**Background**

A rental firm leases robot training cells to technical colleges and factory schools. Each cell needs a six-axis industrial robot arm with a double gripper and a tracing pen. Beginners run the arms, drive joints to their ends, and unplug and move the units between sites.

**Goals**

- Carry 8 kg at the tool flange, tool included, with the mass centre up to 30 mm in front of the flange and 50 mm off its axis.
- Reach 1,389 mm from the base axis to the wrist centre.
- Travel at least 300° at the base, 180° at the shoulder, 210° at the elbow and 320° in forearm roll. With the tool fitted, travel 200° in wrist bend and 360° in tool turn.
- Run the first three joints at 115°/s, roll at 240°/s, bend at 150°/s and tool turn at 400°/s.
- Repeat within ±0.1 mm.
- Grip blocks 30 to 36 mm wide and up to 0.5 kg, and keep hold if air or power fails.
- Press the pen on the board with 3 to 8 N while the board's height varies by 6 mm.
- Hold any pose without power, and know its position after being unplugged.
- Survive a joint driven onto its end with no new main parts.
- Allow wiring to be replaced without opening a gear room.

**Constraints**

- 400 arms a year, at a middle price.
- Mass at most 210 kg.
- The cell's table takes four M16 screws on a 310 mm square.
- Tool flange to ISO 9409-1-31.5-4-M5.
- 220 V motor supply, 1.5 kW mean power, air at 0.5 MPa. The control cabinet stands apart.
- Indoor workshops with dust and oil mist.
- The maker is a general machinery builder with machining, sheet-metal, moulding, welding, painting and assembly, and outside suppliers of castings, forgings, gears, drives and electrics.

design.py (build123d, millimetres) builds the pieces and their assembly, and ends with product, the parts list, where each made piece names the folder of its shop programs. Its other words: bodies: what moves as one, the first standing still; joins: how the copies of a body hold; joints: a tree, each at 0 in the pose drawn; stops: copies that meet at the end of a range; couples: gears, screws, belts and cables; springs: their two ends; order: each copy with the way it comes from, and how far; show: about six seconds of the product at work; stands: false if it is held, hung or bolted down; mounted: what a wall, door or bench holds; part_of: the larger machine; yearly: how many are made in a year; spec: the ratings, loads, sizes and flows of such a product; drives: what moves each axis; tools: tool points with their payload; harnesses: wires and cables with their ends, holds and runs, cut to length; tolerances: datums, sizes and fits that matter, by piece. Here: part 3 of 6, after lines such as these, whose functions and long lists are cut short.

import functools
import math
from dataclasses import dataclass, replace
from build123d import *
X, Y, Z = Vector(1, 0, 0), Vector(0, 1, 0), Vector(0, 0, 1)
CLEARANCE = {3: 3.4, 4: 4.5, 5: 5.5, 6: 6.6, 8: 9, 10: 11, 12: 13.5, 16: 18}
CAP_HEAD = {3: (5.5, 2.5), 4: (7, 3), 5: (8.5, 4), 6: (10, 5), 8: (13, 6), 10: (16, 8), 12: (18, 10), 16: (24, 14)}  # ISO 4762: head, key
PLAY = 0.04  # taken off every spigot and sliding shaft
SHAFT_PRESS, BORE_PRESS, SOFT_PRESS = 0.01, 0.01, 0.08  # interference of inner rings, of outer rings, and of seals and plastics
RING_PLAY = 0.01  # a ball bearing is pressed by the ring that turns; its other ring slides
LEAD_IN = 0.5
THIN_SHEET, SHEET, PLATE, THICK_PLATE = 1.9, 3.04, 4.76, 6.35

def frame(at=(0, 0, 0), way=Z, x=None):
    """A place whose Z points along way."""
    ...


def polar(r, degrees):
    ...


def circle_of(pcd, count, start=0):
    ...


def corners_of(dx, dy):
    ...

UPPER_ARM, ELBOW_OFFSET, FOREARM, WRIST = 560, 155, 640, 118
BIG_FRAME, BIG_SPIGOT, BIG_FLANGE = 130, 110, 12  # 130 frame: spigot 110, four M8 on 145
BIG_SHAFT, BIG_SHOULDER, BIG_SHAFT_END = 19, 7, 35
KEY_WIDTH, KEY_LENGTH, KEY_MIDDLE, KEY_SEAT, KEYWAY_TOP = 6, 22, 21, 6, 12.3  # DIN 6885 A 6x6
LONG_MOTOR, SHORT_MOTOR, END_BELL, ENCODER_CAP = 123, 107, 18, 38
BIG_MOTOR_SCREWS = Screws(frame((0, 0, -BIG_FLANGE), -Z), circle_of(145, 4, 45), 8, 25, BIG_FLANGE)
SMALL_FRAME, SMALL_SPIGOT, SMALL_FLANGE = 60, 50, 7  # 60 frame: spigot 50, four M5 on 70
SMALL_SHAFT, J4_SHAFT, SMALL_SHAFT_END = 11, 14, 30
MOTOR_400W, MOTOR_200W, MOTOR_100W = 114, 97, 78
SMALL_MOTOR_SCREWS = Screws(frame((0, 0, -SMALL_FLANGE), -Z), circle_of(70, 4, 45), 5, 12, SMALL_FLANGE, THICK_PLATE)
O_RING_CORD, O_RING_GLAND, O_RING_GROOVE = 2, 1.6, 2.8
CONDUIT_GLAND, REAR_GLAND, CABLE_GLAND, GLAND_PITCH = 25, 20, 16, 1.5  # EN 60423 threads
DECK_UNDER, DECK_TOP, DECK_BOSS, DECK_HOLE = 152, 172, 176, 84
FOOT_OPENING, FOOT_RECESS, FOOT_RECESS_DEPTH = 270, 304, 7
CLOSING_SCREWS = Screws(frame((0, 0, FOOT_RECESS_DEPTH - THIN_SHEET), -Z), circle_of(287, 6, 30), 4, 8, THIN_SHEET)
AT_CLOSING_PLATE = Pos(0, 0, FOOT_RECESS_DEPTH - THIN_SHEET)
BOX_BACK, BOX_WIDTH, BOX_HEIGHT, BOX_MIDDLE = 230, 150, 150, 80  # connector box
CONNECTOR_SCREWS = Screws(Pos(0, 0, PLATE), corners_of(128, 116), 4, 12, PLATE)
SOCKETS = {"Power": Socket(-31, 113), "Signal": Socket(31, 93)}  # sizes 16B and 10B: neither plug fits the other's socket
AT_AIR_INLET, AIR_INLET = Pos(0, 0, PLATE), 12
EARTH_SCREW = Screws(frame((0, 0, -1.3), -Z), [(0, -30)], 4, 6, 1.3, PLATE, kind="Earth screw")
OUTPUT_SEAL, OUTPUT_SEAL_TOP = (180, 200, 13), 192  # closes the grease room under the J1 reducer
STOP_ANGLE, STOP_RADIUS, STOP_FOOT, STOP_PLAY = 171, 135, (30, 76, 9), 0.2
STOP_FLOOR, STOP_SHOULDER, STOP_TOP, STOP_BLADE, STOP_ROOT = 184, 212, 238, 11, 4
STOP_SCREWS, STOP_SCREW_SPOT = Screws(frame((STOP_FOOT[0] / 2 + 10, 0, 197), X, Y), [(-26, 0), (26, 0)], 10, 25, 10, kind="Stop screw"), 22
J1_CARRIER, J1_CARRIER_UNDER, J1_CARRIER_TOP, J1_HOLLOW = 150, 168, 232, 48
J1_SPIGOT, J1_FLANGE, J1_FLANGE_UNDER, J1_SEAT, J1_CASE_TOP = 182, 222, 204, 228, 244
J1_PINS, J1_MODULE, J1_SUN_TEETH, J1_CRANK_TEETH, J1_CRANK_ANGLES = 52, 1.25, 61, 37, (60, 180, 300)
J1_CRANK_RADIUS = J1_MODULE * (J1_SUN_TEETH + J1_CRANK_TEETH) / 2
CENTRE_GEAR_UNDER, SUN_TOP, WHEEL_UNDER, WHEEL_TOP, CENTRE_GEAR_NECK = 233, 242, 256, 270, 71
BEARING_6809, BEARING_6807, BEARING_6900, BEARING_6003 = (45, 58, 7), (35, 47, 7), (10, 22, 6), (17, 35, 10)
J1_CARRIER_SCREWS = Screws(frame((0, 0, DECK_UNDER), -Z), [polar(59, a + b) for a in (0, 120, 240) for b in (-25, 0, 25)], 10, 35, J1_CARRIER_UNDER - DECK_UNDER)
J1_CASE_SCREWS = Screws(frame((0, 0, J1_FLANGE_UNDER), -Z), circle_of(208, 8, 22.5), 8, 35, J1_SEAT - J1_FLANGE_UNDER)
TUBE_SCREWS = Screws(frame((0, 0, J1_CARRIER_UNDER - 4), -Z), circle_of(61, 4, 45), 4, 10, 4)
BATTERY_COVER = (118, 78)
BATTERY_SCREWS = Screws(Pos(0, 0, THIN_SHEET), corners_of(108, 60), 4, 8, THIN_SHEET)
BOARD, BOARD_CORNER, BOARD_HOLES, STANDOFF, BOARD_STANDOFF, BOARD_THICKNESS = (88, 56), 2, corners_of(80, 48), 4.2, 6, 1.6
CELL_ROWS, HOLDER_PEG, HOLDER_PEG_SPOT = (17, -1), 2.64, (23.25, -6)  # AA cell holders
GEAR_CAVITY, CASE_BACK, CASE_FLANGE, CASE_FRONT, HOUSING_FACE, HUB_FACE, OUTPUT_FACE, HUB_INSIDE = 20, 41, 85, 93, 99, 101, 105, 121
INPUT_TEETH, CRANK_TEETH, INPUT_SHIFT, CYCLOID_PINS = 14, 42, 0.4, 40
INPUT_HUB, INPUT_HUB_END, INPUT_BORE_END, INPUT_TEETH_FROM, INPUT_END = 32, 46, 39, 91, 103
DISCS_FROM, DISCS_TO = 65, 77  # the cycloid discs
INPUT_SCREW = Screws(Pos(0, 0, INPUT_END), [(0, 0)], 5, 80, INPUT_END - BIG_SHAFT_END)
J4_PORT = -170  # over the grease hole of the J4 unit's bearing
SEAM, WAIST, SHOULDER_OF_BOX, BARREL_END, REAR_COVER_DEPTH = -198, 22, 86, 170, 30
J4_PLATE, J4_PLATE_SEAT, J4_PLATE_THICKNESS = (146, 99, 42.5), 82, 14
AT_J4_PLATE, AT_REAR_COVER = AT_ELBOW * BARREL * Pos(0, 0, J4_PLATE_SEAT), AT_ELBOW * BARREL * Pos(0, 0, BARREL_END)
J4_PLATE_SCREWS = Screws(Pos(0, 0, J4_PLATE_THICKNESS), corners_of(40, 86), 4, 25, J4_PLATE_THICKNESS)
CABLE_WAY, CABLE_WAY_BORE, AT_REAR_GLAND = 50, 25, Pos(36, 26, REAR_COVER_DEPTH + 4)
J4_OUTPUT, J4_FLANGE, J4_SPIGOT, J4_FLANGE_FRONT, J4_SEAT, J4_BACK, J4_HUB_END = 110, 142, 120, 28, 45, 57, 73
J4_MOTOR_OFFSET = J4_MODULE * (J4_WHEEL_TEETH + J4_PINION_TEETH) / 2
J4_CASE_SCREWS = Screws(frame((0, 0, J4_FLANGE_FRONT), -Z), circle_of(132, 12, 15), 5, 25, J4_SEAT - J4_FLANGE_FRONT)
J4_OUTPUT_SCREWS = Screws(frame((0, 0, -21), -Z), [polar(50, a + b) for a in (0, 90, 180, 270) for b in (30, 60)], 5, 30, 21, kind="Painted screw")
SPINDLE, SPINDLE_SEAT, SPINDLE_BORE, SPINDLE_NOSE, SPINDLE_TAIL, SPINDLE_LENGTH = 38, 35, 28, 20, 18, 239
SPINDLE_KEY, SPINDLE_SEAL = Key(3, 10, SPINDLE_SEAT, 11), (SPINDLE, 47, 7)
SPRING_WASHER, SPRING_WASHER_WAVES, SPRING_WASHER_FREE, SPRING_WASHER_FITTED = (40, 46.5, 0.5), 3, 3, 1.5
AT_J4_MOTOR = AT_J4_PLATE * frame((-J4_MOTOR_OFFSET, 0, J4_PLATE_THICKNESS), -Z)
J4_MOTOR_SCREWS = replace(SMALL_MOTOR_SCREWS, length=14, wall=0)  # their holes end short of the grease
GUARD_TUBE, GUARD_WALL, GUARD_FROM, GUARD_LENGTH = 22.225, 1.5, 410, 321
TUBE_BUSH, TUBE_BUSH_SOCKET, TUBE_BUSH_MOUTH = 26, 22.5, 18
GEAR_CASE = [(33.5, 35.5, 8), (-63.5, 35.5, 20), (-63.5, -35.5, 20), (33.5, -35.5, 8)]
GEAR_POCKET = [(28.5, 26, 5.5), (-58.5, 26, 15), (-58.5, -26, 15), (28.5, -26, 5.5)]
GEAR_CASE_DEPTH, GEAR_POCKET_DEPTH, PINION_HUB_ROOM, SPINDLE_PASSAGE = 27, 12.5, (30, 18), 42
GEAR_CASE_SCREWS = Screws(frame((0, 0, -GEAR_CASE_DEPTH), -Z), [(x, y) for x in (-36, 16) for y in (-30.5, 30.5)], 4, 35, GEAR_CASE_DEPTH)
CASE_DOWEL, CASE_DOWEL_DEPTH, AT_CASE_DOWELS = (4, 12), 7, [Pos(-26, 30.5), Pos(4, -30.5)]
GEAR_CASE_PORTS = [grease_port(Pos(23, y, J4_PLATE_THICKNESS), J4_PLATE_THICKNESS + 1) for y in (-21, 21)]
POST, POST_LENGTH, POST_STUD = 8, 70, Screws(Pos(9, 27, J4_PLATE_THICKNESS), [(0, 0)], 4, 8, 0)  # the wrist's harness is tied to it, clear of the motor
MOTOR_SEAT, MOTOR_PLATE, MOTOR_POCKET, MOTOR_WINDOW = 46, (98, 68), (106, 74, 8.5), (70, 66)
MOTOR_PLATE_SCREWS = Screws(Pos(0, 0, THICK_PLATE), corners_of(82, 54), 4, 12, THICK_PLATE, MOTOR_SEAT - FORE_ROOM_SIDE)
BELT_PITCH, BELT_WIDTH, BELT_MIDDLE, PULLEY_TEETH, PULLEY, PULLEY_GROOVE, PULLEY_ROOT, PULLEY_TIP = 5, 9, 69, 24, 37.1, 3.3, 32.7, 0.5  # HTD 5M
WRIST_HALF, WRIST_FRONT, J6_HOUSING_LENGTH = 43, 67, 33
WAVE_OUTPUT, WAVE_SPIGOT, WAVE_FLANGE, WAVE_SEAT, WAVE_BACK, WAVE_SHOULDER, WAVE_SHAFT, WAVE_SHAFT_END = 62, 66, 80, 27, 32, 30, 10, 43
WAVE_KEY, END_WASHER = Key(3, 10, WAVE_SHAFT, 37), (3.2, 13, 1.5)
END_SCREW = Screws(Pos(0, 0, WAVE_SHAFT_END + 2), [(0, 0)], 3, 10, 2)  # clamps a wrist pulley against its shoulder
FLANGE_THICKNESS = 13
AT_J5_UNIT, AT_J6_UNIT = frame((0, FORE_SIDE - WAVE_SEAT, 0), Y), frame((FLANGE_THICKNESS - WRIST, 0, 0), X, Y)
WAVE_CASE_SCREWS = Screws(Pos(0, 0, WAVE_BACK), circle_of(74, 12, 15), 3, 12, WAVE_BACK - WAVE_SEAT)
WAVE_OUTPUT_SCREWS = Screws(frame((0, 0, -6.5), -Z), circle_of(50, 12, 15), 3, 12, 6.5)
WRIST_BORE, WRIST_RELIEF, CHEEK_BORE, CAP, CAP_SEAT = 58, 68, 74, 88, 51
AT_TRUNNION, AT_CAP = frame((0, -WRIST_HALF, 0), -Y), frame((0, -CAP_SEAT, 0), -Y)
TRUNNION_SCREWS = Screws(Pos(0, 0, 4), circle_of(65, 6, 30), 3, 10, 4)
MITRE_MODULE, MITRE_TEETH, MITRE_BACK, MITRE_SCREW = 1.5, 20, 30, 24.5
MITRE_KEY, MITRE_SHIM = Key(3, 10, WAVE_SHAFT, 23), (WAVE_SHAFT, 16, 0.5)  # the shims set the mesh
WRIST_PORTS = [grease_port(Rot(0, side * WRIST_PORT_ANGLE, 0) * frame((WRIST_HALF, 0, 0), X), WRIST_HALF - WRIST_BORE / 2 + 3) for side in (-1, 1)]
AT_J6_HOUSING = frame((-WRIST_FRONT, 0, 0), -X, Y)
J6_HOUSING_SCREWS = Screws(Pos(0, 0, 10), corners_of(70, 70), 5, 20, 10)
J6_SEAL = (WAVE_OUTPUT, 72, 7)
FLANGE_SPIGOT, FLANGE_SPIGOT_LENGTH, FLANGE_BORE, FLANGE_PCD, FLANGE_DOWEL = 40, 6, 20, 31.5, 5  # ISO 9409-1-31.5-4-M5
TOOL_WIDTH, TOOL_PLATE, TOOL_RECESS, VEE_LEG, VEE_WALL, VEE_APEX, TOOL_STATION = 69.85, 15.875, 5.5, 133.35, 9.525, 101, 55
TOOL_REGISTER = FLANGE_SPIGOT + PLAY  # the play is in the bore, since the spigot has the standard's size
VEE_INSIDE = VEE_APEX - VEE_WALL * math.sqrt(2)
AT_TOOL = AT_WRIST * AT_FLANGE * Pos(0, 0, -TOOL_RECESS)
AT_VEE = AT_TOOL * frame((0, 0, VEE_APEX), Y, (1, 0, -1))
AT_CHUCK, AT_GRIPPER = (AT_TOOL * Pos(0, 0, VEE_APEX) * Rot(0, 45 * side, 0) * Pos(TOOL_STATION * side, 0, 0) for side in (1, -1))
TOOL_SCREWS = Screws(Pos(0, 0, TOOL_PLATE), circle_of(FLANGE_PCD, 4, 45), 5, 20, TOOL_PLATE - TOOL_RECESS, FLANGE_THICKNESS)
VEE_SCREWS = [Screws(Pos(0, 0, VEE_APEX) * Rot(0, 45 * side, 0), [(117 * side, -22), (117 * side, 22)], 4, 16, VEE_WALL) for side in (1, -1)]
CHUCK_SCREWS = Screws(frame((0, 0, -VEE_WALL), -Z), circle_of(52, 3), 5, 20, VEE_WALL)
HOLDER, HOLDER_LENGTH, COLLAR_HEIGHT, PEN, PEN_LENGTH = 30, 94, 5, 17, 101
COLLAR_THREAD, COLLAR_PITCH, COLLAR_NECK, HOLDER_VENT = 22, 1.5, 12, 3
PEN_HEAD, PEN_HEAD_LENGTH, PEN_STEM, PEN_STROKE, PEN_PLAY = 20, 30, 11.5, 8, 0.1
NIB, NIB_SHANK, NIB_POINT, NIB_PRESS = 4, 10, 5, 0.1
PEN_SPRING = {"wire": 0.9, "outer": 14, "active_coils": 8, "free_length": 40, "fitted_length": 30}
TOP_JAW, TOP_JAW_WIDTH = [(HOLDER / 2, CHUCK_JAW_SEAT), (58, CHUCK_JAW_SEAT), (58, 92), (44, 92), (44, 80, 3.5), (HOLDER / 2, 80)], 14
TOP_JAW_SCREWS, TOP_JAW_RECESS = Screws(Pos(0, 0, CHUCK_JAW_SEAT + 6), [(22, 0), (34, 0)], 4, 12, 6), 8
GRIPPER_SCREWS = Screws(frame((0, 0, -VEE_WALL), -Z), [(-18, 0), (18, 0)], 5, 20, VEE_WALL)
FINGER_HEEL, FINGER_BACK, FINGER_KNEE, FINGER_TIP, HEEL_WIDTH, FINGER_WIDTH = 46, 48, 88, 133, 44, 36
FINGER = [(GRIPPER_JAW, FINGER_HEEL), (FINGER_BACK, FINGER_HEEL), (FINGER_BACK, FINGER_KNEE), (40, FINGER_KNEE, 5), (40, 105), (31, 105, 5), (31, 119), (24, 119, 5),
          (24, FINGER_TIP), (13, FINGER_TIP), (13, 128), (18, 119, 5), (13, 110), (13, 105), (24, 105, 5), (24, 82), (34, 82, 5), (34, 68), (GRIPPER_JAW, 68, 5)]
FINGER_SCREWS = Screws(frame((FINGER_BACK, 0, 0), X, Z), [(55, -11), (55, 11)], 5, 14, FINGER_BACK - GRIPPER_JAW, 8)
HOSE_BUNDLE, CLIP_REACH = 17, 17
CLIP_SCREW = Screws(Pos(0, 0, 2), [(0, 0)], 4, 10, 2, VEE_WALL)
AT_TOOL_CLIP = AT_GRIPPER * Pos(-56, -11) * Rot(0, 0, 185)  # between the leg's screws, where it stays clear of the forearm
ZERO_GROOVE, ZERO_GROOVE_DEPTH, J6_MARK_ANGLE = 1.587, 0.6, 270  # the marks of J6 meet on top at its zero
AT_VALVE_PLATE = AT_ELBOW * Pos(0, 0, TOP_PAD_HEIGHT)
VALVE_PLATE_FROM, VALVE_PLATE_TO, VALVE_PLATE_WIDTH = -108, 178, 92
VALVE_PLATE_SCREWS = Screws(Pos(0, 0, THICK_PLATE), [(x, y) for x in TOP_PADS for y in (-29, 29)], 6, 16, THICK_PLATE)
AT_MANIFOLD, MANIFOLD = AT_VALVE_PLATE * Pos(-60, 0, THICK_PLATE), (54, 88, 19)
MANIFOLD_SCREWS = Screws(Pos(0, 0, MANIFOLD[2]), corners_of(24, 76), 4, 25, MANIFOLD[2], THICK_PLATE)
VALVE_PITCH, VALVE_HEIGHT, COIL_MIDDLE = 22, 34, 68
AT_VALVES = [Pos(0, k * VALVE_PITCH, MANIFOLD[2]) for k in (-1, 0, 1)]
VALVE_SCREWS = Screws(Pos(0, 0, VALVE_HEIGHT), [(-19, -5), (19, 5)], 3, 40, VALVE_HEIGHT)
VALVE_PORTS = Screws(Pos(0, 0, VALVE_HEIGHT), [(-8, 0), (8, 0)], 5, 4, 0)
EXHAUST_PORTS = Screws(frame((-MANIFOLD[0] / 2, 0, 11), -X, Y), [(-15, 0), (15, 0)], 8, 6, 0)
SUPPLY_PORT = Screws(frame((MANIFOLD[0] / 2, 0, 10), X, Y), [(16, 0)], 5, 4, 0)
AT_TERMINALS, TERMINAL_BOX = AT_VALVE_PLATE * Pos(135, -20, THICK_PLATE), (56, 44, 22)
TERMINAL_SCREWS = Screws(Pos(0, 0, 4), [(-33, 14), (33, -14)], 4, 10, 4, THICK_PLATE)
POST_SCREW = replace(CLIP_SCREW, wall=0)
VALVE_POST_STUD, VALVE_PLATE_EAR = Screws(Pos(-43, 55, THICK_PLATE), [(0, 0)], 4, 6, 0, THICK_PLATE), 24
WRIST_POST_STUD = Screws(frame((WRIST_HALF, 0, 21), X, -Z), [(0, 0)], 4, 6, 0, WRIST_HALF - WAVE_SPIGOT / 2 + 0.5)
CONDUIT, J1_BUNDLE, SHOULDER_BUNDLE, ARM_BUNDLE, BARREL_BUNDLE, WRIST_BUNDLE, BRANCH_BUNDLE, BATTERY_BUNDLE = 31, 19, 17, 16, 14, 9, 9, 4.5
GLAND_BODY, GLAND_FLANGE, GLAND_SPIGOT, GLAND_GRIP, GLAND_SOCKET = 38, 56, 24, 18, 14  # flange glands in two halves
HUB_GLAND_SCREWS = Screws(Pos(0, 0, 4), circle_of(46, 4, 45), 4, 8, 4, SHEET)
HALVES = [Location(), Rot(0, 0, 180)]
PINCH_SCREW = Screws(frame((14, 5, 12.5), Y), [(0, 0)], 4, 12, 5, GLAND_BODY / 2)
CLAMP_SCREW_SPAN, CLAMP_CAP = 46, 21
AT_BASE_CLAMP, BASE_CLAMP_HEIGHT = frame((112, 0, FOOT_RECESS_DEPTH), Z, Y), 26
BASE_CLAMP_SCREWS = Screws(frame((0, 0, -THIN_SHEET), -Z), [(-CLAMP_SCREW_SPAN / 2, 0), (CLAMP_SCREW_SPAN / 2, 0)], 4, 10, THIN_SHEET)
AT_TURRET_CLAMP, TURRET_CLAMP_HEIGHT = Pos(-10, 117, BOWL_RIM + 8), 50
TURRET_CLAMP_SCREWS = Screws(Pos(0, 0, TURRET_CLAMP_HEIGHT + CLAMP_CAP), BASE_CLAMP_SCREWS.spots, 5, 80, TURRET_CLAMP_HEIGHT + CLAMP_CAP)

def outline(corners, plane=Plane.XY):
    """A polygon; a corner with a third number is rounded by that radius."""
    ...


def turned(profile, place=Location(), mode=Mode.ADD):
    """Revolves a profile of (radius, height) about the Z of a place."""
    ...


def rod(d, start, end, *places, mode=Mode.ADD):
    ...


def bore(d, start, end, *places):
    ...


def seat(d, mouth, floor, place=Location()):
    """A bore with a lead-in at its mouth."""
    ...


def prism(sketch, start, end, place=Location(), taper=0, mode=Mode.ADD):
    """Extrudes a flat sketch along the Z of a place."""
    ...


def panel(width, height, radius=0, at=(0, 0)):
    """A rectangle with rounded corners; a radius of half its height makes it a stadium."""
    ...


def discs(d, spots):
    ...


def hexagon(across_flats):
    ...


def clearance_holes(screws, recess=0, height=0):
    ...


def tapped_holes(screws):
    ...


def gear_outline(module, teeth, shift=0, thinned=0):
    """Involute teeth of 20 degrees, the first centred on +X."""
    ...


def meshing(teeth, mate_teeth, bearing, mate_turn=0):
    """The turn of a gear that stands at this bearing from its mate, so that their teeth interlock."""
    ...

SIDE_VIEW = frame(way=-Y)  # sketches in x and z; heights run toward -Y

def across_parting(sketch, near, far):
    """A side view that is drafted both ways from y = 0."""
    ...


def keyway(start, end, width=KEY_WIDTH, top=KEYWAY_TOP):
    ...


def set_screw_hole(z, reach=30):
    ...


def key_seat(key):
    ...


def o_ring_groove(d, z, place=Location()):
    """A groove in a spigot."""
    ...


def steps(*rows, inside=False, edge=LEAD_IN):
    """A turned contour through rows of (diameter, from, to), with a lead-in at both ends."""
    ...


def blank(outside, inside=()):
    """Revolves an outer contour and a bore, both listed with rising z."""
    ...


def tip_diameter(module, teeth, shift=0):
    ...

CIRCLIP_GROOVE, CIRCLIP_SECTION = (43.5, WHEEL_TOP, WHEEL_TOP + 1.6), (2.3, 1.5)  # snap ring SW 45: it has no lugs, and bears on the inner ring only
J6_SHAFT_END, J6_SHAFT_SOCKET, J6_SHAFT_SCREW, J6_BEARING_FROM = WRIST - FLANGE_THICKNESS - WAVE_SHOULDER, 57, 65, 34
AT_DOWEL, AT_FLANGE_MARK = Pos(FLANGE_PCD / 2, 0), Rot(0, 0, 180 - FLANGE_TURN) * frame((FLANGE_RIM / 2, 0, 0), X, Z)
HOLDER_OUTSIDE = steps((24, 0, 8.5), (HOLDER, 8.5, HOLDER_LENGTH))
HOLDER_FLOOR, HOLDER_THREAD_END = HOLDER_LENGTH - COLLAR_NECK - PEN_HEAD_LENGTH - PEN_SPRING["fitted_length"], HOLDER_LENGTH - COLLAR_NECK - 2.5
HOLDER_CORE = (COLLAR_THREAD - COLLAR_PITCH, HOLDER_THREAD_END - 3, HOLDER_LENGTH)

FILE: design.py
def make_pen_holder():
    with BuildPart() as holder:
        blank(HOLDER_OUTSIDE)
        bore(COLLAR_THREAD, HOLDER_THREAD_END, HOLDER_LENGTH)
        bore(*HOLDER_CORE)
        bore(PEN_HEAD, HOLDER_FLOOR, HOLDER_LENGTH)
        bore(HOLDER_VENT, 0, HOLDER_FLOOR)
    return holder.part


THREAD_RELIEF = (COLLAR_THREAD - 2, -3, 0)
COLLAR_OUTSIDE = [*steps((COLLAR_THREAD, -COLLAR_NECK, THREAD_RELIEF[1]), THREAD_RELIEF, (HOLDER - 1, 0, 3.5))[:-1], (HOLDER / 2 - 3, COLLAR_HEIGHT)]
COLLAR_INSIDE = steps((PEN, -COLLAR_NECK, COLLAR_HEIGHT), inside=True)


def make_pen_collar():
    with BuildPart() as collar:
        blank(COLLAR_OUTSIDE, COLLAR_INSIDE)
    return collar.part


PEN_TIP = PEN_HEAD_LENGTH + COLLAR_NECK + COLLAR_HEIGHT + PEN_LENGTH - NIB_POINT
PEN_OUTSIDE = [*steps((PEN_STEM, PEN_STROKE - PEN_SPRING["fitted_length"], 0), (PEN_HEAD - PEN_PLAY, 0, PEN_HEAD_LENGTH), (PEN - PEN_PLAY, PEN_HEAD_LENGTH, PEN_TIP - 19))[:-1],
               (5, PEN_TIP - 3), (3.5, PEN_TIP)]


def make_pen():
    """Its head stops on the collar; its stem guides the spring, and stops on the holder's floor."""
    with BuildPart() as pen:
        blank(PEN_OUTSIDE)
        bore(NIB, PEN_TIP - NIB_SHANK, PEN_TIP)
    return pen.part


def make_nib():
    r = (NIB + NIB_PRESS) / 2
    return ring([(0, -NIB_SHANK), (r - LEAD_IN, -NIB_SHANK), (r, 1 - NIB_SHANK), (r, 1.5), (0.6, NIB_POINT), (0, NIB_POINT)])


def make_pen_spring():
    with BuildPart() as spring:
        rod(PEN_SPRING["outer"], 0, PEN_SPRING["fitted_length"])
        bore(PEN_SPRING["outer"] - 2 * PEN_SPRING["wire"], 0, PEN_SPRING["fitted_length"])
    return spring.part


def make_guard_tube():
    with BuildPart() as tube:
        rod(GUARD_TUBE, 0, GUARD_LENGTH)
        bore(GUARD_TUBE - 2 * GUARD_WALL, 0, GUARD_LENGTH)
    return tube.part


TUBE_BUSH_FLOOR = GUARD_FROM + GUARD_LENGTH - FOREARM - J4_PLATE_SEAT + 1
TUBE_BUSH_OUTSIDE = steps((TUBE_BUSH + SOFT_PRESS, 0, J4_PLATE_THICKNESS))
TUBE_BUSH_INSIDE = [(TUBE_BUSH_SOCKET / 2 + 0.8, 0), (TUBE_BUSH_SOCKET / 2, 2), (TUBE_BUSH_SOCKET / 2, TUBE_BUSH_FLOOR), (TUBE_BUSH_MOUTH / 2 + 0.6, TUBE_BUSH_FLOOR),
                    *[(TUBE_BUSH_MOUTH / 2 + flare, J4_PLATE_THICKNESS - z) for flare, z in ((0, 3), (0, 2.2), (0.4, 0.9), (1.4, 0))]]


def make_tube_bush():
    """It carries the guard tube's rear end, and leads the wires out over a bell mouth."""
    with BuildPart() as bush:
        blank(TUBE_BUSH_OUTSIDE, TUBE_BUSH_INSIDE)
    return bush.part


# ======== Milled pieces
def make_stop_block():
    depth, width, corner = STOP_FOOT
    with BuildPart() as block:
        prism(panel(*STOP_FOOT), STOP_FLOOR, STOP_TOP)
        for side in (-1, 1):
            beside = [(STOP_BLADE / 2, STOP_SHOULDER, STOP_ROOT), (width, STOP_SHOULDER), (width, STOP_TOP), (STOP_BLADE / 2, STOP_TOP)]
            prism(outline(beside), -depth, depth, frame(way=X * side, x=Y * side), mode=Mode.SUBTRACT)
        tapped_holes(STOP_SCREWS)
    return block.part


J4_PLATE_BORES = [(BEARING_6807[1] + RING_PLAY, BEARING_6807[2] + SPRING_WASHER_FITTED), (TUBE_BUSH, J4_PLATE_THICKNESS)]
J4_PINION_HOLE, J4_MOTOR_RECESS = 20, 3.5


def j4_plate_outline():
    return panel(J4_PLATE[0] - 0.1, J4_PLATE[1] - 0.1, J4_PLATE[2])


def make_j4_plate():
    motor = AT_J4_PLATE.inverse() * AT_J4_MOTOR
    with BuildPart() as plate:
        prism(j4_plate_outline(), 0, J4_PLATE_THICKNESS)
        for d, depth in J4_PLATE_BORES:
            seat(d, 0, depth)
        bore(SMALL_SPIGOT, 0, J4_MOTOR_RECESS, motor)
        bore(J4_PINION_HOLE, 0, J4_PLATE_THICKNESS, motor)
        bore(CABLE_WAY_BORE, 0, J4_PLATE_THICKNESS, Pos(CABLE_WAY, 0))
        bore(CASE_DOWEL[0], 0, CASE_DOWEL_DEPTH, *AT_CASE_DOWELS)
        clearance_holes(J4_PLATE_SCREWS)
        for screws in (J4_MOTOR_SCREWS.at(motor), GEAR_CASE_SCREWS, POST_STUD, *GEAR_CASE_PORTS):
            tapped_holes(screws)
    return plate.part


def make_j4_gear_case():
    with BuildPart() as case:
        prism(outline(GEAR_CASE), 0, -GEAR_CASE_DEPTH)
        prism(outline(GEAR_POCKET), 0, -GEAR_POCKET_DEPTH, mode=Mode.SUBTRACT)
        bore(PINION_HUB_ROOM[0], -PINION_HUB_ROOM[1], 0, Pos(-J4_MOTOR_OFFSET, 0))
        bore(SPINDLE_PASSAGE, -GEAR_CASE_DEPTH, 0)
        seat(SPINDLE_SEAL[1], -GEAR_CASE_DEPTH, SPINDLE_SEAL[2] - GEAR_CASE_DEPTH)
        bore(CASE_DOWEL[0], -CASE_DOWEL_DEPTH, 0, *AT_CASE_DOWELS)
        clearance_holes(GEAR_CASE_SCREWS)
    return case.part


def wrist_body(front=WRIST_FRONT):
    """Its round back, top and underside stay as cast."""
    with BuildSketch() as side:
        Circle(WRIST_HALF)
        Rectangle(front + 2, 2 * WRIST_HALF, align=(Align.MAX, Align.CENTER))
    return across_parting(side.sketch, -WRIST_HALF, WRIST_HALF)


WRIST_REGISTER, WRIST_SPIGOT, WRIST_PILOT, J6_BEARING_SEAT = WAVE_FLANGE + 0.5, 2.5, 3, BEARING_6003[1] + RING_PLAY
J6_BEARING_WAY, J6_BEARING_MOUTH = BEARING_6003[1] + 6, J6_BEARING_FROM + BEARING_6003[2] + 2 - WRIST_FRONT

def make_wrist_body():
    with BuildPart() as wrist:
        add(wrist_body())
        split(bisect_by=Plane.YZ.offset(-WRIST_FRONT))
        turned([(0, -LEAD_IN), *steps((WRIST_REGISTER - PLAY, -LEAD_IN, WRIST_SPIGOT)), (0, WRIST_SPIGOT)], AT_J6_HOUSING)
        bore(WRIST_RELIEF, WRIST_PILOT, WAVE_SEAT, AT_J5_UNIT)
        seat(WAVE_OUTPUT, WRIST_PILOT, 0, AT_J5_UNIT)
        seat(WRIST_BORE, 0, -WRIST_HALF - AT_J5_UNIT.position.Y + WAVE_OUTPUT_SCREWS.grip, AT_TRUNNION)
        seat(J6_BEARING_WAY, WRIST_SPIGOT, J6_BEARING_MOUTH, AT_J6_HOUSING)
        seat(J6_BEARING_SEAT, J6_BEARING_MOUTH, -WRIST_FRONT, AT_J6_HOUSING)
        clearance_holes(WAVE_OUTPUT_SCREWS.at(AT_J5_UNIT))
        for screws in (TRUNNION_SCREWS.at(AT_TRUNNION), J6_HOUSING_SCREWS.at(AT_J6_HOUSING), *WRIST_PORTS):
            tapped_holes(screws)
    return wrist.part


J6_CORNER, J6_NOSE, J6_NOSE_FROM, J6_NOTCH, J6_NOTCH_SPOTS = 5, 82, 28, 26, corners_of(80, 80)
J6_UNIT_SEAT, J6_UNIT_THREADS = WRIST - FLANGE_THICKNESS - WAVE_SEAT - WRIST_FRONT, WAVE_CASE_SCREWS.at(AT_J6_UNIT).seen_from(AT_J6_HOUSING)


def make_j6_housing():
    with BuildPart() as housing:
        prism(panel(2 * WRIST_HALF, 2 * WRIST_HALF, J6_CORNER), 0, J6_NOSE_FROM)
        rod(J6_NOSE, J6_NOSE_FROM, J6_HOUSING_LENGTH)
        prism(discs(J6_NOTCH, J6_NOTCH_SPOTS), J6_HOUSING_SCREWS.grip, J6_NOSE_FROM, mode=Mode.SUBTRACT)
        bore(WAVE_SPIGOT, 0, J6_HOUSING_LENGTH)
        seat(WRIST_REGISTER, 0, J6_UNIT_SEAT)
        seat(J6_SEAL[1], J6_HOUSING_LENGTH, J6_HOUSING_LENGTH - J6_SEAL[2])
        prism(panel(20, ZERO_GROOVE, 0, (J6_NOSE / 2, 0)), J6_HOUSING_LENGTH - ZERO_GROOVE_DEPTH, J6_HOUSING_LENGTH, Rot(0, 0, J6_MARK_ANGLE), mode=Mode.SUBTRACT)
        clearance_holes(J6_HOUSING_SCREWS)
        tapped_holes(J6_UNIT_THREADS)
        tapped_holes(WRIST_POST_STUD)
    return housing.part


def make_tool_plate():
    with BuildPart() as plate:
        top = VEE_INSIDE - TOOL_PLATE
        prism(outline([(-VEE_INSIDE, 0), (VEE_INSIDE, 0), (top, TOOL_PLATE), (-top, TOOL_PLATE)]), -TOOL_WIDTH / 2, TOOL_WIDTH / 2, SIDE_VIEW)
        seat(TOOL_REGISTER, 0, TOOL_RECESS)
        clearance_holes(TOOL_SCREWS)
        bore(FLANGE_DOWEL, 0, TOOL_PLATE, AT_DOWEL)
        for screws in VEE_SCREWS:
            tapped_holes(screws)
    return plate.part


VEE_HOLES = [s.seen_from(AT_VEE) for s in (*[v.at(AT_TOOL) for v in VEE_SCREWS], CHUCK_SCREWS.at(AT_CHUCK), GRIPPER_SCREWS.at(AT_GRIPPER))]
VEE_CLIP_THREAD = CLIP_SCREW.at(AT_TOOL_CLIP).seen_from(AT_VEE)


def make_vee_bracket():
    with BuildPart() as bracket:
        prism(outline([(0, 0), (VEE_LEG, 0), (VEE_LEG, VEE_WALL), (VEE_WALL, VEE_WALL), (VEE_WALL, VEE_LEG), (0, VEE_LEG)]), -TOOL_WIDTH / 2, TOOL_WIDTH / 2)
        for screws in VEE_HOLES:
            clearance_holes(screws)
        tapped_holes(VEE_CLIP_THREAD)
    return bracket.part


def make_finger():
    with BuildPart() as finger:
        prism(outline(FINGER), -HEEL_WIDTH / 2, HEEL_WIDTH / 2, SIDE_VIEW)
        for side in (-1, 1):
            prism(panel(2 * FINGER_BACK, HEEL_WIDTH - FINGER_WIDTH, 0, (0, side * HEEL_WIDTH / 2)), FINGER_KNEE, FINGER_TIP, mode=Mode.SUBTRACT)
        clearance_holes(FINGER_SCREWS)
    return finger.part


def make_top_jaw():
    with BuildPart() as jaw:
        prism(outline(TOP_JAW), -TOP_JAW_WIDTH / 2, TOP_JAW_WIDTH / 2, SIDE_VIEW)
        clearance_holes(TOP_JAW_SCREWS, TOP_JAW_RECESS, 10)
    return jaw.part


# ======== Sheet
def make_closing_plate():
    with BuildPart() as plate:
        rod(FOOT_RECESS - 3, 0, THIN_SHEET)
        for screws in (CLOSING_SCREWS, BASE_CLAMP_SCREWS.at(AT_BASE_CLAMP)):
            clearance_holes(screws.seen_from(AT_CLOSING_PLATE))
    return plate.part


CONNECTOR_THREADS = [*[socket.screws.at(socket.place) for socket in SOCKETS.values()], EARTH_SCREW]


def make_connector_plate():
    with BuildPart() as plate:
        prism(panel(BOX_WIDTH - 10, BOX_HEIGHT - 20, 6), 0, PLATE)
        for socket in SOCKETS.values():
            prism(panel(35, socket.length - 27, 2, (socket.x, 0)), 0, PLATE, mode=Mode.SUBTRACT)
        bore(AIR_INLET + 0.5, -PLATE, 0, AT_AIR_INLET)
        clearance_holes(CONNECTOR_SCREWS)
        for screws in CONNECTOR_THREADS:
            tapped_holes(screws)
    return plate.part


def make_battery_cover():
    with BuildPart() as cover:
        prism(panel(*BATTERY_COVER, 4), 0, THIN_SHEET)
        clearance_holes(BATTERY_SCREWS)
        prism(discs(STANDOFF, BOARD_HOLES), 0, THIN_SHEET, mode=Mode.SUBTRACT)
    return cover.part


def make_battery_board():
    with BuildPart() as board:
        prism(panel(*BOARD, BOARD_CORNER), 0, BOARD_THICKNESS)
        prism(discs(3.2, BOARD_HOLES), 0, BOARD_THICKNESS, mode=Mode.SUBTRACT)
        bore(HOLDER_PEG, 0, BOARD_THICKNESS, *[Pos(0, row) * Rot(0, 0, turn) * Pos(HOLDER_PEG_SPOT) for row in CELL_ROWS for turn in (0, 180)])
    return board.part


HUB_COVER_SEAM, HUB_COVER_THREADS = 0.2, replace(HUB_GLAND_SCREWS, spots=HUB_GLAND_SCREWS.spots[:2]).at(Pos(0, 0, SHEET))


def make_hub_cover(hatch):
    """One of two like halves, which close round the harness."""
    with BuildPart() as cover:
        rod(hatch.boss + 1, 0, SHEET)
        bore(GLAND_SPIGOT + 1, 0, SHEET)
        clearance_holes(hatch.screws)
        split(bisect_by=Plane((0, HUB_COVER_SEAM / 2, 0), z_dir=Y))
        tapped_holes(HUB_COVER_THREADS)
    return cover.part


def make_motor_plate():
    with BuildSketch() as slots:  # the belt is tensioned along these
        with Locations(*MOTOR_PLATE_SCREWS.spots):
            SlotCenterToCenter(3, CLEARANCE[4])
    with BuildPart() as plate:
        prism(panel(*MOTOR_PLATE, 6), 0, THICK_PLATE)
        bore(SMALL_SPIGOT + 0.4, 0, THICK_PLATE)
        prism(slots.sketch, 0, THICK_PLATE, mode=Mode.SUBTRACT)
        tapped_holes(SMALL_MOTOR_SCREWS)
    return plate.part


VALVE_PLATE_THREADS = [*[s.seen_from(AT_VALVE_PLATE) for s in (MANIFOLD_SCREWS.at(AT_MANIFOLD), TERMINAL_SCREWS.at(AT_TERMINALS))], VALVE_POST_STUD]


def make_valve_plate():
    with BuildPart() as plate:
        prism(panel(VALVE_PLATE_TO - VALVE_PLATE_FROM, VALVE_PLATE_WIDTH, 4, ((VALVE_PLATE_FROM + VALVE_PLATE_TO) / 2, 0)), 0, THICK_PLATE)
        prism(panel(2 * VALVE_PLATE_EAR, VALVE_PLATE_EAR, 99, (VALVE_PLATE_EAR / 2, 0)), -THICK_PLATE, 0, VALVE_POST_STUD.seat * Rot(0, 0, -90))
        clearance_holes(VALVE_PLATE_SCREWS)
        for screws in VALVE_PLATE_THREADS:
            tapped_holes(screws)
    return plate.part


def make_buffer(size):
    with BuildPart() as pad:
        prism(panel(*size[:2]), 0, size[2])
    return pad.part


def make_zero_plate(size):
    """Two of them are bonded on, line to line, while the axis is held at its zero."""
    length, width, thickness = size
    with BuildPart() as plate:
        prism(panel(length, width, 1), 0, thickness)
        prism(panel(0.15, width - 2), thickness - 0.3, thickness, mode=Mode.SUBTRACT)
    return plate.part


# ======== Bought units, modelled to their outer sizes
def motor_section(side, across_corners, notch=0, notch_pcd=0):
    with BuildSketch() as section:
        Rectangle(side, side)
        Circle(across_corners / 2, mode=Mode.INTERSECT)
        if notch:
            with PolarLocations(notch_pcd / 2, 4, 45):
                Circle(notch / 2, mode=Mode.SUBTRACT)
    return section.sketch


def flutes(side, count, pitch):
    """Cooling grooves along the four sides of a motor."""
    with BuildSketch() as grooves:
        with PolarLocations(side / 2, 4):
            with GridLocations(1, pitch, 1, count):
                Rectangle(7, pitch / 2)
    return grooves.sketch


def big_motor_sockets(length):
    """The mouths of the power and the encoder socket. They are angled, and take straight plugs, which pass the cable tube"""
    side = 1 if length == LONG_MOTOR else -1
    return frame((BIG_FRAME / 2 + 17, 22 * side, 22 - length), Y * side), frame((60, 18 * side, -length - END_BELL - ENCODER_CAP / 2), Y * side)


def big_rotor_profile(length, gap=0):
    return [(0, 4 - length - gap), (12.5 + gap, 4 - length - gap), (12.5 + gap, 24 - length - gap), (35 + gap, 24 - length - gap), (35 + gap, -20 + gap), (12.5 + gap, -20 + gap),
            (12.5 + gap, BIG_SHOULDER), (0, BIG_SHOULDER)]


def make_big_motor(length):
    bell, tail = -length - END_BELL, -length - END_BELL - ENCODER_CAP
    with BuildPart() as motor:
        prism(motor_section(BIG_FRAME - 2, 160, 34, 160), -BIG_FLANGE, -length)
        prism(flutes(BIG_FRAME - 2, 7, 10), -BIG_FLANGE, 6 - length, mode=Mode.SUBTRACT)
        prism(motor_section(BIG_FRAME, 166), 0, -BIG_FLANGE)
        rod(BIG_SPIGOT - PLAY, 0, 5)
        turned([(0, -length), (62, -length), (62, bell + 8, 3), (54, bell + 7), (53, bell, 3), (0, bell)])
        prism(discs(20, circle_of(108, 4, 45)), -length, bell + 3)
        prism(motor_section(76, 88), bell, tail)
        chamfer(motor.edges().group_by(Axis.Z)[0], 3)
        prism(flutes(79, 4, 9), bell - 3, tail + 7, mode=Mode.SUBTRACT)
        prism(panel(46, 46, 4), tail, tail - 1)
        for head, pcd, z in ((7, 112, bell + 3), (5, 74, tail)):  # screws of the end bell and of the encoder's cap
            prism(discs(head, circle_of(pcd, 4, 45)), z, z - head / 2)
            prism(discs(head / 2, circle_of(pcd, 4, 45)), z - 1, z - head / 2, mode=Mode.SUBTRACT)
        for socket, d in zip(big_motor_sockets(length), (22, 16)):
            x, reach, z = socket.position
            prism(panel(d + 6, d + 6, 3), -24, -16, frame((x, 0, z), X))
            rod(d - 4, -16, 0, frame((x, 0, z), X))
            turned([(0, -abs(reach) - d / 2), (d / 2, -abs(reach) - d / 2, 1.5), (d / 2, 0), (0, 0)], socket)
        turned(big_rotor_profile(length, 0.1), mode=Mode.SUBTRACT)
        clearance_holes(BIG_MOTOR_SCREWS)
    return motor.part


AT_KEY = frame((KEY_SEAT, 0, KEY_MIDDLE), X, Z)


def make_big_rotor(length):
    with BuildPart() as rotor:
        turned(big_rotor_profile(length))
        blank(steps((BIG_SHAFT - PLAY, 0, BIG_SHAFT_END)))
        prism(panel(KEY_LENGTH, KEY_WIDTH, 9), 0, KEY_WIDTH, AT_KEY, mode=Mode.SUBTRACT)
        tapped_holes(INPUT_SCREW)
    return rotor.part


def make_key(length=KEY_LENGTH, width=KEY_WIDTH):
    with BuildPart() as key:
        prism(panel(length, width, 9), 0, width)
    return key.part


def small_motor_sockets(length):
    """The mouths of the power and the encoder socket, in the angled hoods on the motor's +Y side."""
    return [frame((0, SMALL_FRAME / 2 + 6, z), X, Z) for z in (36 - min(length, MOTOR_200W), 16 - min(length, MOTOR_200W))]


def small_rotor_profile(length, gap=0):
    return [(0, 34 - length - gap), (15 + gap, 34 - length - gap), (15 + gap, -12 + gap), (7.5 + gap, -12 + gap), (7.5 + gap, 3), (0, 3)]


def make_small_motor(length):
    with BuildPart() as motor:
        prism(motor_section(SMALL_FRAME, 80), 0, -SMALL_FLANGE)
        prism(motor_section(SMALL_FRAME, 78, 18, 78), -SMALL_FLANGE, 22 - length)
        prism(motor_section(SMALL_FRAME - 4, 60), 22 - length, -length)
        rod(SMALL_SPIGOT - PLAY, 0, 3)
        for socket in small_motor_sockets(length):
            prism(panel(15, 15, 2, (0, 2.5)), -14, 0, socket)
        turned(small_rotor_profile(length, 0.1), mode=Mode.SUBTRACT)
        clearance_holes(SMALL_MOTOR_SCREWS)
    return motor.part


def make_small_rotor(length, key):
    with BuildPart() as rotor:
        turned(small_rotor_profile(length))
        blank(steps((key.shaft - PLAY / 2, 0, SMALL_SHAFT_END)))
        key_seat(key)
    return rotor.part


def carrier_profile(d, start, end, gap=0):
    """A carrier between the two rows of its angular contact bearing."""
    r = (d - PLAY) / 2 + gap
    return [(r, start), (r, start + 16 + gap), (r - 4, start + 20 + gap), (r - 4, end - 26 - gap), (r, end - 22 - gap), (r, end)]


def crank_profile(gap=0):
    return [(0, -44 - gap), (7 + gap, -44 - gap), (7 + gap, -32 - gap), (10 + gap, -32 - gap), (10 + gap, -12 + gap), (7 + gap, -12 + gap), (7 + gap, 0), (0, 0)]


CRANK_GEAR_WIDTH = 9


def make_crank(module, count, shift=0):
    with BuildPart() as crank:
        turned(crank_profile())
        prism(gear_outline(module, count, shift), 0, CRANK_GEAR_WIDTH)
    return crank.part


def crank_places(unit):
    return [Pos(*polar(unit.crank_radius, a), INPUT_END - CRANK_GEAR_WIDTH) * Rot(0, 0, meshing(CRANK_TEETH, INPUT_TEETH, a)) for a in (0, 180)]


J1_CRANKS = [Pos(*polar(J1_CRANK_RADIUS, a), CENTRE_GEAR_UNDER) * Rot(0, 0, meshing(J1_CRANK_TEETH, J1_SUN_TEETH, a)) for a in J1_CRANK_ANGLES]


def cycloid_discs(unit, inner, gap=0):
    """The ring that they fill between the cranks' eccentrics and the case's pins."""
    r, outside = unit.crank_radius + inner, unit.carrier / 2
    return [(r, DISCS_FROM - gap), (outside, DISCS_FROM - gap), (outside, DISCS_TO + gap), (r, DISCS_TO + gap)]


def make_reducer_case(unit):
    """The cycloid discs are drawn in one with it"""
    with BuildPart() as case:
        blank(steps((unit.spigot - PLAY, CASE_BACK, unit.seat), (unit.flange, unit.seat, CASE_FLANGE), (unit.spigot, CASE_FLANGE, CASE_FRONT)),
              [(unit.carrier / 2 + 1, CASE_BACK), *carrier_profile(unit.carrier, CASE_BACK + 2, OUTPUT_FACE, 0.1)[:-1], (unit.carrier / 2 + 0.1, CASE_FRONT)])
        turned(cycloid_discs(unit, 10.5))
        o_ring_groove(unit.spigot, unit.seat - 6)
        seat(unit.seal_seat, CASE_FRONT, CASE_FRONT - unit.seal[2])
        clearance_holes(unit.case_screws)
    return case.part


def make_reducer_carrier(unit):
    """Its rim runs unbroken round the crank gears. The output seal runs on it and the arm's hub covers it, which closes the grease room."""
    with BuildPart() as carrier:
        blank(carrier_profile(unit.carrier, CASE_BACK + 2, OUTPUT_FACE),
              steps((INPUT_HUB + 4, CASE_BACK + 2, INPUT_HUB_END + 2), (unit.passage, INPUT_HUB_END + 2, OUTPUT_FACE), inside=True))
        turned(cycloid_discs(unit, 8, 0.5), mode=Mode.SUBTRACT)
        for place in crank_places(unit):
            turned(crank_profile(0.1), place, Mode.SUBTRACT)
            bore(tip_diameter(unit.module, CRANK_TEETH, -INPUT_SHIFT) + 3, -4, 12, place)
        tapped_holes(unit.arm_screws)
    return carrier.part


def make_j1_case():
    under = DECK_TOP + 4
    with BuildPart() as case:
        blank(steps((OUTPUT_SEAL[0], under, J1_FLANGE_UNDER), (J1_FLANGE, J1_FLANGE_UNDER, J1_SEAT), (J1_SPIGOT - PLAY, J1_SEAT, J1_CASE_TOP)),
              [(J1_CARRIER / 2 + 0.1, under), *carrier_profile(J1_CARRIER, J1_CARRIER_UNDER, J1_CARRIER_TOP, 0.1)[1:], (87, J1_CARRIER_TOP), (87, J1_CASE_TOP)])
        o_ring_groove(J1_SPIGOT, J1_SEAT + 3)
        clearance_holes(J1_CASE_SCREWS)
    return case.part


def make_j1_carrier():
    with BuildPart() as carrier:
        blank(carrier_profile(J1_CARRIER, J1_CARRIER_UNDER, J1_CARRIER_TOP), steps((J1_HOLLOW, J1_CARRIER_UNDER, J1_CARRIER_TOP), inside=True))
        for place in J1_CRANKS:
            turned(crank_profile(0.1), place, Mode.SUBTRACT)
        tapped_holes(J1_CARRIER_SCREWS)
        tapped_holes(TUBE_SCREWS)
    return carrier.part


def ring(profile):
    with BuildPart() as part:
        turned(profile)
    return part.part


def make_j4_case():
    with BuildPart() as case:
        blank(steps((J4_SPIGOT + 2, 13, J4_FLANGE_FRONT), (J4_FLANGE, J4_FLANGE_FRONT, J4_SEAT), (J4_SPIGOT - PLAY, J4_SEAT, J4_BACK)),
              [(55.1, 13), (55.1, 21.9), (59.1, 26), (55.1, 30.1), (55.1, 40.1), (25.1, 40.1), (25.1, J4_BACK)])
        clearance_holes(J4_CASE_SCREWS)
        bore(4, 0, J4_FLANGE, frame((0, 0, J4_PORT - SEAM + 5), -X))
    return case.part


def make_j4_output():
    r = (J4_OUTPUT - PLAY) / 2
    with BuildPart() as output:
        blank([(r - LEAD_IN, 0), (r, LEAD_IN), (r, 22), (r + 4, 26), (r, 30), (r, 40)], [(25.1, 0), (25.1, 19.9), (40.1, 19.9), (40.1, 40)])
        tapped_holes(J4_OUTPUT_SCREWS)
    return output.part


def make_j4_generator():
    with BuildPart() as generator:
        blank(steps((50, 2, 20), (80, 20, 40), (50, 40, J4_HUB_END)), steps((30, 2, J4_HUB_END - 22), (SPINDLE_SEAT, J4_HUB_END - 22, J4_HUB_END), inside=True))
        keyway(J4_HUB_END - 22, J4_HUB_END, SPINDLE_KEY.width, SPINDLE_KEY.roof)
    return generator.part


def make_wave_case():
    with BuildPart() as case:
        blank(steps((WAVE_SPIGOT - PLAY, 14, WAVE_SEAT), (WAVE_FLANGE, WAVE_SEAT, WAVE_BACK)),
              [(27.1, 14), (27.1, 16.9), (30.1, 20), (27.1, 23.1), (27.1, 26.1), (9.1, 26.1), (9.1, WAVE_SHOULDER - 1), (12, WAVE_SHOULDER - 1), (12, WAVE_BACK)])
        clearance_holes(WAVE_CASE_SCREWS)
    return case.part


def make_wave_output():
    r = (WAVE_OUTPUT - PLAY) / 2
    with BuildPart() as output:
        turned([(0, 0), (r - LEAD_IN, 0), (r, LEAD_IN), (r, 13), (27, 13), (27, 17), (30, 20), (27, 23), (27, 26), (21.1, 26), (21.1, 13.9), (0, 13.9)])
        tapped_holes(WAVE_OUTPUT_SCREWS)
    return output.part


def make_wave_generator():
    with BuildPart() as generator:
        blank(steps((42, 14, 26), (18, 26, WAVE_SHOULDER), (WAVE_SHAFT - PLAY / 2, WAVE_SHOULDER, WAVE_SHAFT_END)))
        key_seat(WAVE_KEY)
        tapped_holes(END_SCREW)
    return generator.part


def make_mitre_gear():
    """Stock mitre gear, module 1.5, 20 teeth; the cone's apex is the origin."""
    pitch = MITRE_MODULE * MITRE_TEETH / 2
    inner = 0.72  # the teeth's small end, as a share of the cone
    flank = [(-2.2, 1.5), (-0.7, 1.3), (0, 1.1), (0.8, 0.8), (MITRE_MODULE, 0.45)]  # height over the pitch cone, half thickness
    tooth = [*flank, *[(h, -t) for h, t in flank[::-1]]]
    root = (pitch - 1.35, pitch + 1.35)
    with BuildPart() as gear:
        turned([(WAVE_SHAFT / 2, root[1] * inner + 1), (root[0] * inner - 1, root[1] * inner + 1), (root[0] * inner, root[1] * inner), root, (12, pitch + 3), (12, MITRE_BACK),
                (WAVE_SHAFT / 2 + LEAD_IN, MITRE_BACK), (WAVE_SHAFT / 2, MITRE_BACK - LEAD_IN)])
        ends = [frame((pitch * k, 0, pitch * k), (1, 0, 1), (1, 0, -1)) * outline([(h * k, t * k) for h, t in tooth]).wire() for k in (inner, 1)]
        with PolarLocations(0, MITRE_TEETH):
            add(Solid.make_loft(ends, ruled=True))
        keyway(0, MITRE_BACK, MITRE_KEY.width, MITRE_KEY.roof)
        set_screw_hole(MITRE_SCREW)
    return gear.part


def make_belt(span):
    count = int((span - PULLEY) / BELT_PITCH)
    with BuildSketch() as band:
        with Locations((span / 2, 0)):
            SlotCenterToCenter(span, PULLEY + 3.4)
            SlotCenterToCenter(span, PULLEY, mode=Mode.SUBTRACT)
            with GridLocations(BELT_PITCH, PULLEY, count, 2):  # teeth on the free spans only
                Circle(1.5)
    with BuildPart() as belt:
        prism(band.sketch, -BELT_WIDTH / 2, BELT_WIDTH / 2)
    return belt.part


def make_inner_ring(size):
    d, outside, width = size
    r = (d + 0.32 * (outside - d)) / 2
    return ring([(d / 2, 0.3), (d / 2 + 0.3, 0), (r, 0), (r, width), (d / 2 + 0.3, width), (d / 2, width - 0.3)])


def make_outer_ring(size):
    d, outside, width = size
    r = (d + 0.32 * (outside - d)) / 2 + 0.3
    return ring([(r, 0), (outside / 2 - 0.3, 0), (outside / 2, 0.3), (outside / 2, width - 0.3), (outside / 2 - 0.3, width), (r, width)])


def make_lip_seal(size):
    r, outside, width = size[0] / 2, (size[1] + SOFT_PRESS) / 2, size[2]
    return ring([(r + 1, 0), (outside, 0), (outside, width), (outside - 1.5, width), (outside - 1.5, 1.5), (r + 2.2, 1.5), (r + 1.6, width - 1), (r - 0.2, width - 1), (r - 0.2, width - 2.5)])


def make_o_ring(inside):
    with BuildPart() as seal:
        Torus((inside + O_RING_CORD) / 2, O_RING_CORD / 2)
    return seal.part


def make_washer(inside, outside, thickness):
    return ring([(inside / 2, 0), (outside / 2, 0), (outside / 2, thickness), (inside / 2, thickness)])


def make_wave_washer():
    """Its crests are drawn 0.2 into the ring that they press on."""
    (inside, outside, thickness), pressed = SPRING_WASHER, 0.2
    rise = SPRING_WASHER_FITTED + pressed - thickness
    with BuildPart() as washer:
        with BuildLine(mode=Mode.PRIVATE):
            rims = [Spline([(*polar(d / 2, a), rise * math.sin(math.radians(a * SPRING_WASHER_WAVES / 2)) ** 2 - pressed) for a in range(0, 360, 15)], periodic=True)
                    for d in (inside, outside)]
        add(Solid.extrude(Face.make_surface_from_curves(*[rim.edge() for rim in rims]), Z * thickness))
    return washer.part


def make_circlip():
    width, thickness = CIRCLIP_SECTION
    with BuildPart() as clip:
        rod(CIRCLIP_GROOVE[0] + 2 * width, 0, thickness)
        bore(CIRCLIP_GROOVE[0], 0, thickness)
        prism(panel(10, 5, 0, (23, 0)), 0, thickness, mode=Mode.SUBTRACT)
    return clip.part


def shank(size, length):
    end = min(0.12 * size, 0.6)
    return [(0, -length), (size / 2 - end, -length), (size / 2, end - length), (size / 2, 0)]


@functools.cache
def make_cap_screw(size, length):
    head, key = CAP_HEAD[size]
    with BuildPart() as screw:
        turned([*shank(size, length), (head / 2, 0), (head / 2, 0.9 * size), (head / 2 - 0.085 * size, size), (0, size)])
        prism(hexagon(key), 0.45 * size, size, mode=Mode.SUBTRACT)
    return screw.part


def make_set_screw(size, length):
    with BuildPart() as screw:
        turned([*shank(size, length), (0, 0)])
        prism(hexagon(size / 2), -0.4 * length, 0, mode=Mode.SUBTRACT)
    return screw.part


def make_dowel(d, length):
    with BuildPart() as pin:
        blank(steps((d, 0, length)))
    return pin.part


def make_stop_screw():
    with BuildPart() as screw:
        turned([*shank(STOP_SCREWS.size, STOP_SCREWS.length), (10.4, 0), (10.4, 2), (0, 2)])
        prism(hexagon(15), 2, 9.5)
    return screw.part


GLAND_LENGTH = {CABLE_GLAND: 22, REAR_GLAND: 22, CONDUIT_GLAND: 28}


def make_gland(thread, bundle, conduit=0):
    """Its insert is drawn closed on the bundle. A swivel holds a conduit and lets it turn; it is drawn in one with the body"""
    r, top = thread / 2, GLAND_LENGTH[thread]
    with BuildPart() as gland:
        turned([(r - 2, -9), (r, -9), (r, 0), (r + 2.5, 0), (r + 2.5, top, 4), (bundle / 2, top), (bundle / 2, 4), (r - 2, 0)])
        prism(hexagon(thread + 6), 0, 5)
        if conduit:
            turned([(r, 7), (conduit / 2 + 3, 7, 2), (conduit / 2 + 3, top, 2), (r - 2, top)])
            seat(conduit, top, 10)
        else:
            prism(hexagon(thread + 6), 9, top - 6)
        bore(bundle, 0, top)
    return gland.part


def make_rear_gland_half():
    """Two of them clip together round the leads, and are screwed in as one."""
    with BuildPart() as half:
        add(make_gland(REAR_GLAND, BRANCH_BUNDLE))
        split(bisect_by=Plane((0, 0, 0), z_dir=Y))
    return half.part

def make_gland_half(bundle, conduit=0):
    """Two pinch screws draw a pair of them shut. The rubber lining is drawn closed on the bundle, and a conduit's swivel ring in one with the body"""
    top, flange, r = GLAND_GRIP + (GLAND_SOCKET if conduit else 0), HUB_GLAND_SCREWS.grip, bundle / 2
    with BuildPart() as half:
        turned([(r + 1.5, -4), (GLAND_SPIGOT / 2, -4), (GLAND_SPIGOT / 2, 0), (GLAND_FLANGE / 2, 0), (GLAND_FLANGE / 2, flange, 1), (GLAND_BODY / 2, flange),
                (GLAND_BODY / 2, top, 1), (r + 1, top), (r, top - 2), (r, 0)])
        if conduit:
            seat(conduit, top, GLAND_GRIP)
        split(bisect_by=Plane((0, 0, 0), z_dir=Y))
        clearance_holes(HUB_GLAND_SCREWS)
        clearance_holes(PINCH_SCREW, 7.5, GLAND_BODY / 2)
        tapped_holes(PINCH_SCREW.at(HALVES[1]))
    return half.part


def make_lock_nut(thread):
    with BuildPart() as nut:
        prism(hexagon(thread + 6), 0, 4)
        bore(thread, 0, 4)
    return nut.part


def make_grip_bush(outside, bundle, length, collar=0):
    return ring([(bundle / 2, 0), (outside / 2, 0), (outside / 2, length), *([(outside / 2 + collar, length), (outside / 2 + collar, length + collar)] if collar else []),
                 (bundle / 2, length + collar)])


def make_clamp(bundle, height, screws, tapped=False):
    """A block clamp that grips the bundle along its Y. That in the base has saddle and cap drawn in one"""
    r, way, half = bundle / 2, frame((0, 0, height), Y), 10
    with BuildPart() as clamp:
        prism(panel(CLAMP_SCREW_SPAN + 14, 2 * half, 4), 0, height + CLAMP_CAP)
        turned([(0, -half), (r + 2, -half), (r, 3 - half), (r, half - 3), (r + 2, half), (0, half)], way, Mode.SUBTRACT)
        (tapped_holes if tapped else clearance_holes)(screws)
    return clamp.part


def make_turret_clamp(keep):
    """Its saddle or its cap, with the rubber lining drawn closed on the bundle."""
    with BuildPart() as half:
        add(make_clamp(SHOULDER_BUNDLE, TURRET_CLAMP_HEIGHT, TURRET_CLAMP_SCREWS))
        split(bisect_by=Plane.XY.offset(TURRET_CLAMP_HEIGHT), keep=keep)
    return half.part


def make_p_clip(bundle):
    with BuildSketch() as band:
        with Locations((CLIP_REACH, bundle / 2 + 2)):
            Circle(bundle / 2 + 2)
        with Locations((CLIP_REACH / 2 - 3, 1)):
            Rectangle(CLIP_REACH + 6, 2)
        with Locations((CLIP_REACH, bundle / 2 + 2)):
            Circle(bundle / 2, mode=Mode.SUBTRACT)
    with BuildPart() as clip:
        prism(band.sketch, -6, 6, SIDE_VIEW)
        clearance_holes(CLIP_SCREW)
    return clip.part


def make_post(length=POST_LENGTH, stud_length=POST_STUD.length):
    with BuildPart() as post:
        turned([*shank(POST_STUD.size, stud_length), (0, 0)])
        prism(hexagon(POST), 0, length)
    return post.part


def make_hose_post(size):
    with BuildPart() as post:
        add(make_post(size.length, size.stud))
        tapped_holes(POST_SCREW.at(Pos(0, 0, size.length)))
    return post.part


SOCKET_BACK = -16


def make_socket(size):
    """Bulkhead housing with its crimp insert and locking pegs."""
    with BuildPart() as socket:
        prism(panel(43, size.length, 4), 0, size.screws.grip)
        prism(panel(42, size.length - 21, 5), 0, 28)
        prism(panel(35, size.length - 28, 3), 14, 28, mode=Mode.SUBTRACT)
        prism(panel(33, size.length - 31, 2), SOCKET_BACK, 0)
        rod(5, 20, 25, *[frame((0, y, 19), X * side) for y in (-20, 20) for side in (-1, 1)])
        clearance_holes(size.screws)
    return socket.part


def make_air_inlet():
    with BuildPart() as union:
        turned([(2, -18), (AIR_INLET / 2, -18), (AIR_INLET / 2, 16), (2, 16)])
        prism(hexagon(15), 0, 5)
    return union.part


FITTING_HEIGHT, CHECK_VALVE_HEIGHT, ELBOW_FITTING = 20, 32, (12, 20)


def make_fitting(height):
    with BuildPart() as fitting:
        turned([(1, -4), (2.5, -4), (2.5, 0), (4.5, 0), (4.5, height - 2), (6, height - 2), (6, height), (1, height)])
        prism(hexagon(10), 0, height - 8)
        bore(2, 0, height - 8)
    return fitting.part


def make_port_plug():
    with BuildPart() as plug:
        turned([*shank(VALVE_PORTS.size, VALVE_PORTS.length), (0, 0)])
        prism(hexagon(8), 0, 5)
    return plug.part


def make_elbow_fitting():
    height, reach = ELBOW_FITTING
    with BuildPart() as fitting:
        turned([(0, -4), (2.5, -4), (2.5, 0), (3.8, 0), (3.8, height), (0, height)])
        prism(hexagon(9), 0, 5)
        turned([(0, -6), (5.5, -6, 2), (5.5, reach - 2), (6.5, reach - 2), (6.5, reach), (0, reach)], frame((0, 0, height), X))
        bore(2, -4, height)
        bore(3, -2, reach, frame((0, 0, height), X))
    return fitting.part


def make_silencer():
    with BuildPart() as silencer:
        turned([(0, -6), (4, -6), (4, 0), (6, 0), (6, 5), (4.5, 24, 2), (0, 24)])
        prism(hexagon(13), 0, 5)
    return silencer.part


MANIFOLD_THREADS = [EXHAUST_PORTS, SUPPLY_PORT, *[VALVE_SCREWS.at(p) for p in AT_VALVES]]


def make_manifold():
    with BuildPart() as manifold:
        prism(panel(*MANIFOLD[:2], 1), 0, MANIFOLD[2])
        clearance_holes(MANIFOLD_SCREWS)
        for screws in MANIFOLD_THREADS:
            tapped_holes(screws)
    return manifold.part


def make_valve():
    with BuildPart() as valve:
        prism(panel(72, 20, 1.5), 0, VALVE_HEIGHT)
        prism(panel(14, 18, 1, (42, 0)), 4, VALVE_HEIGHT)
        prism(panel(42, 21, 2, (COIL_MIDDLE, 0)), 7, VALVE_HEIGHT + 6)
        rod(15, 0, 30, frame((COIL_MIDDLE, 0, 22), X))
        prism(panel(16, 10, 1, (COIL_MIDDLE - 6, 0)), VALVE_HEIGHT, VALVE_HEIGHT + 14)
        clearance_holes(VALVE_SCREWS)
        tapped_holes(VALVE_PORTS)
    return valve.part


AT_PLUG_MOUTH = frame((COIL_MIDDLE + 42, 0, VALVE_HEIGHT + 24), X)
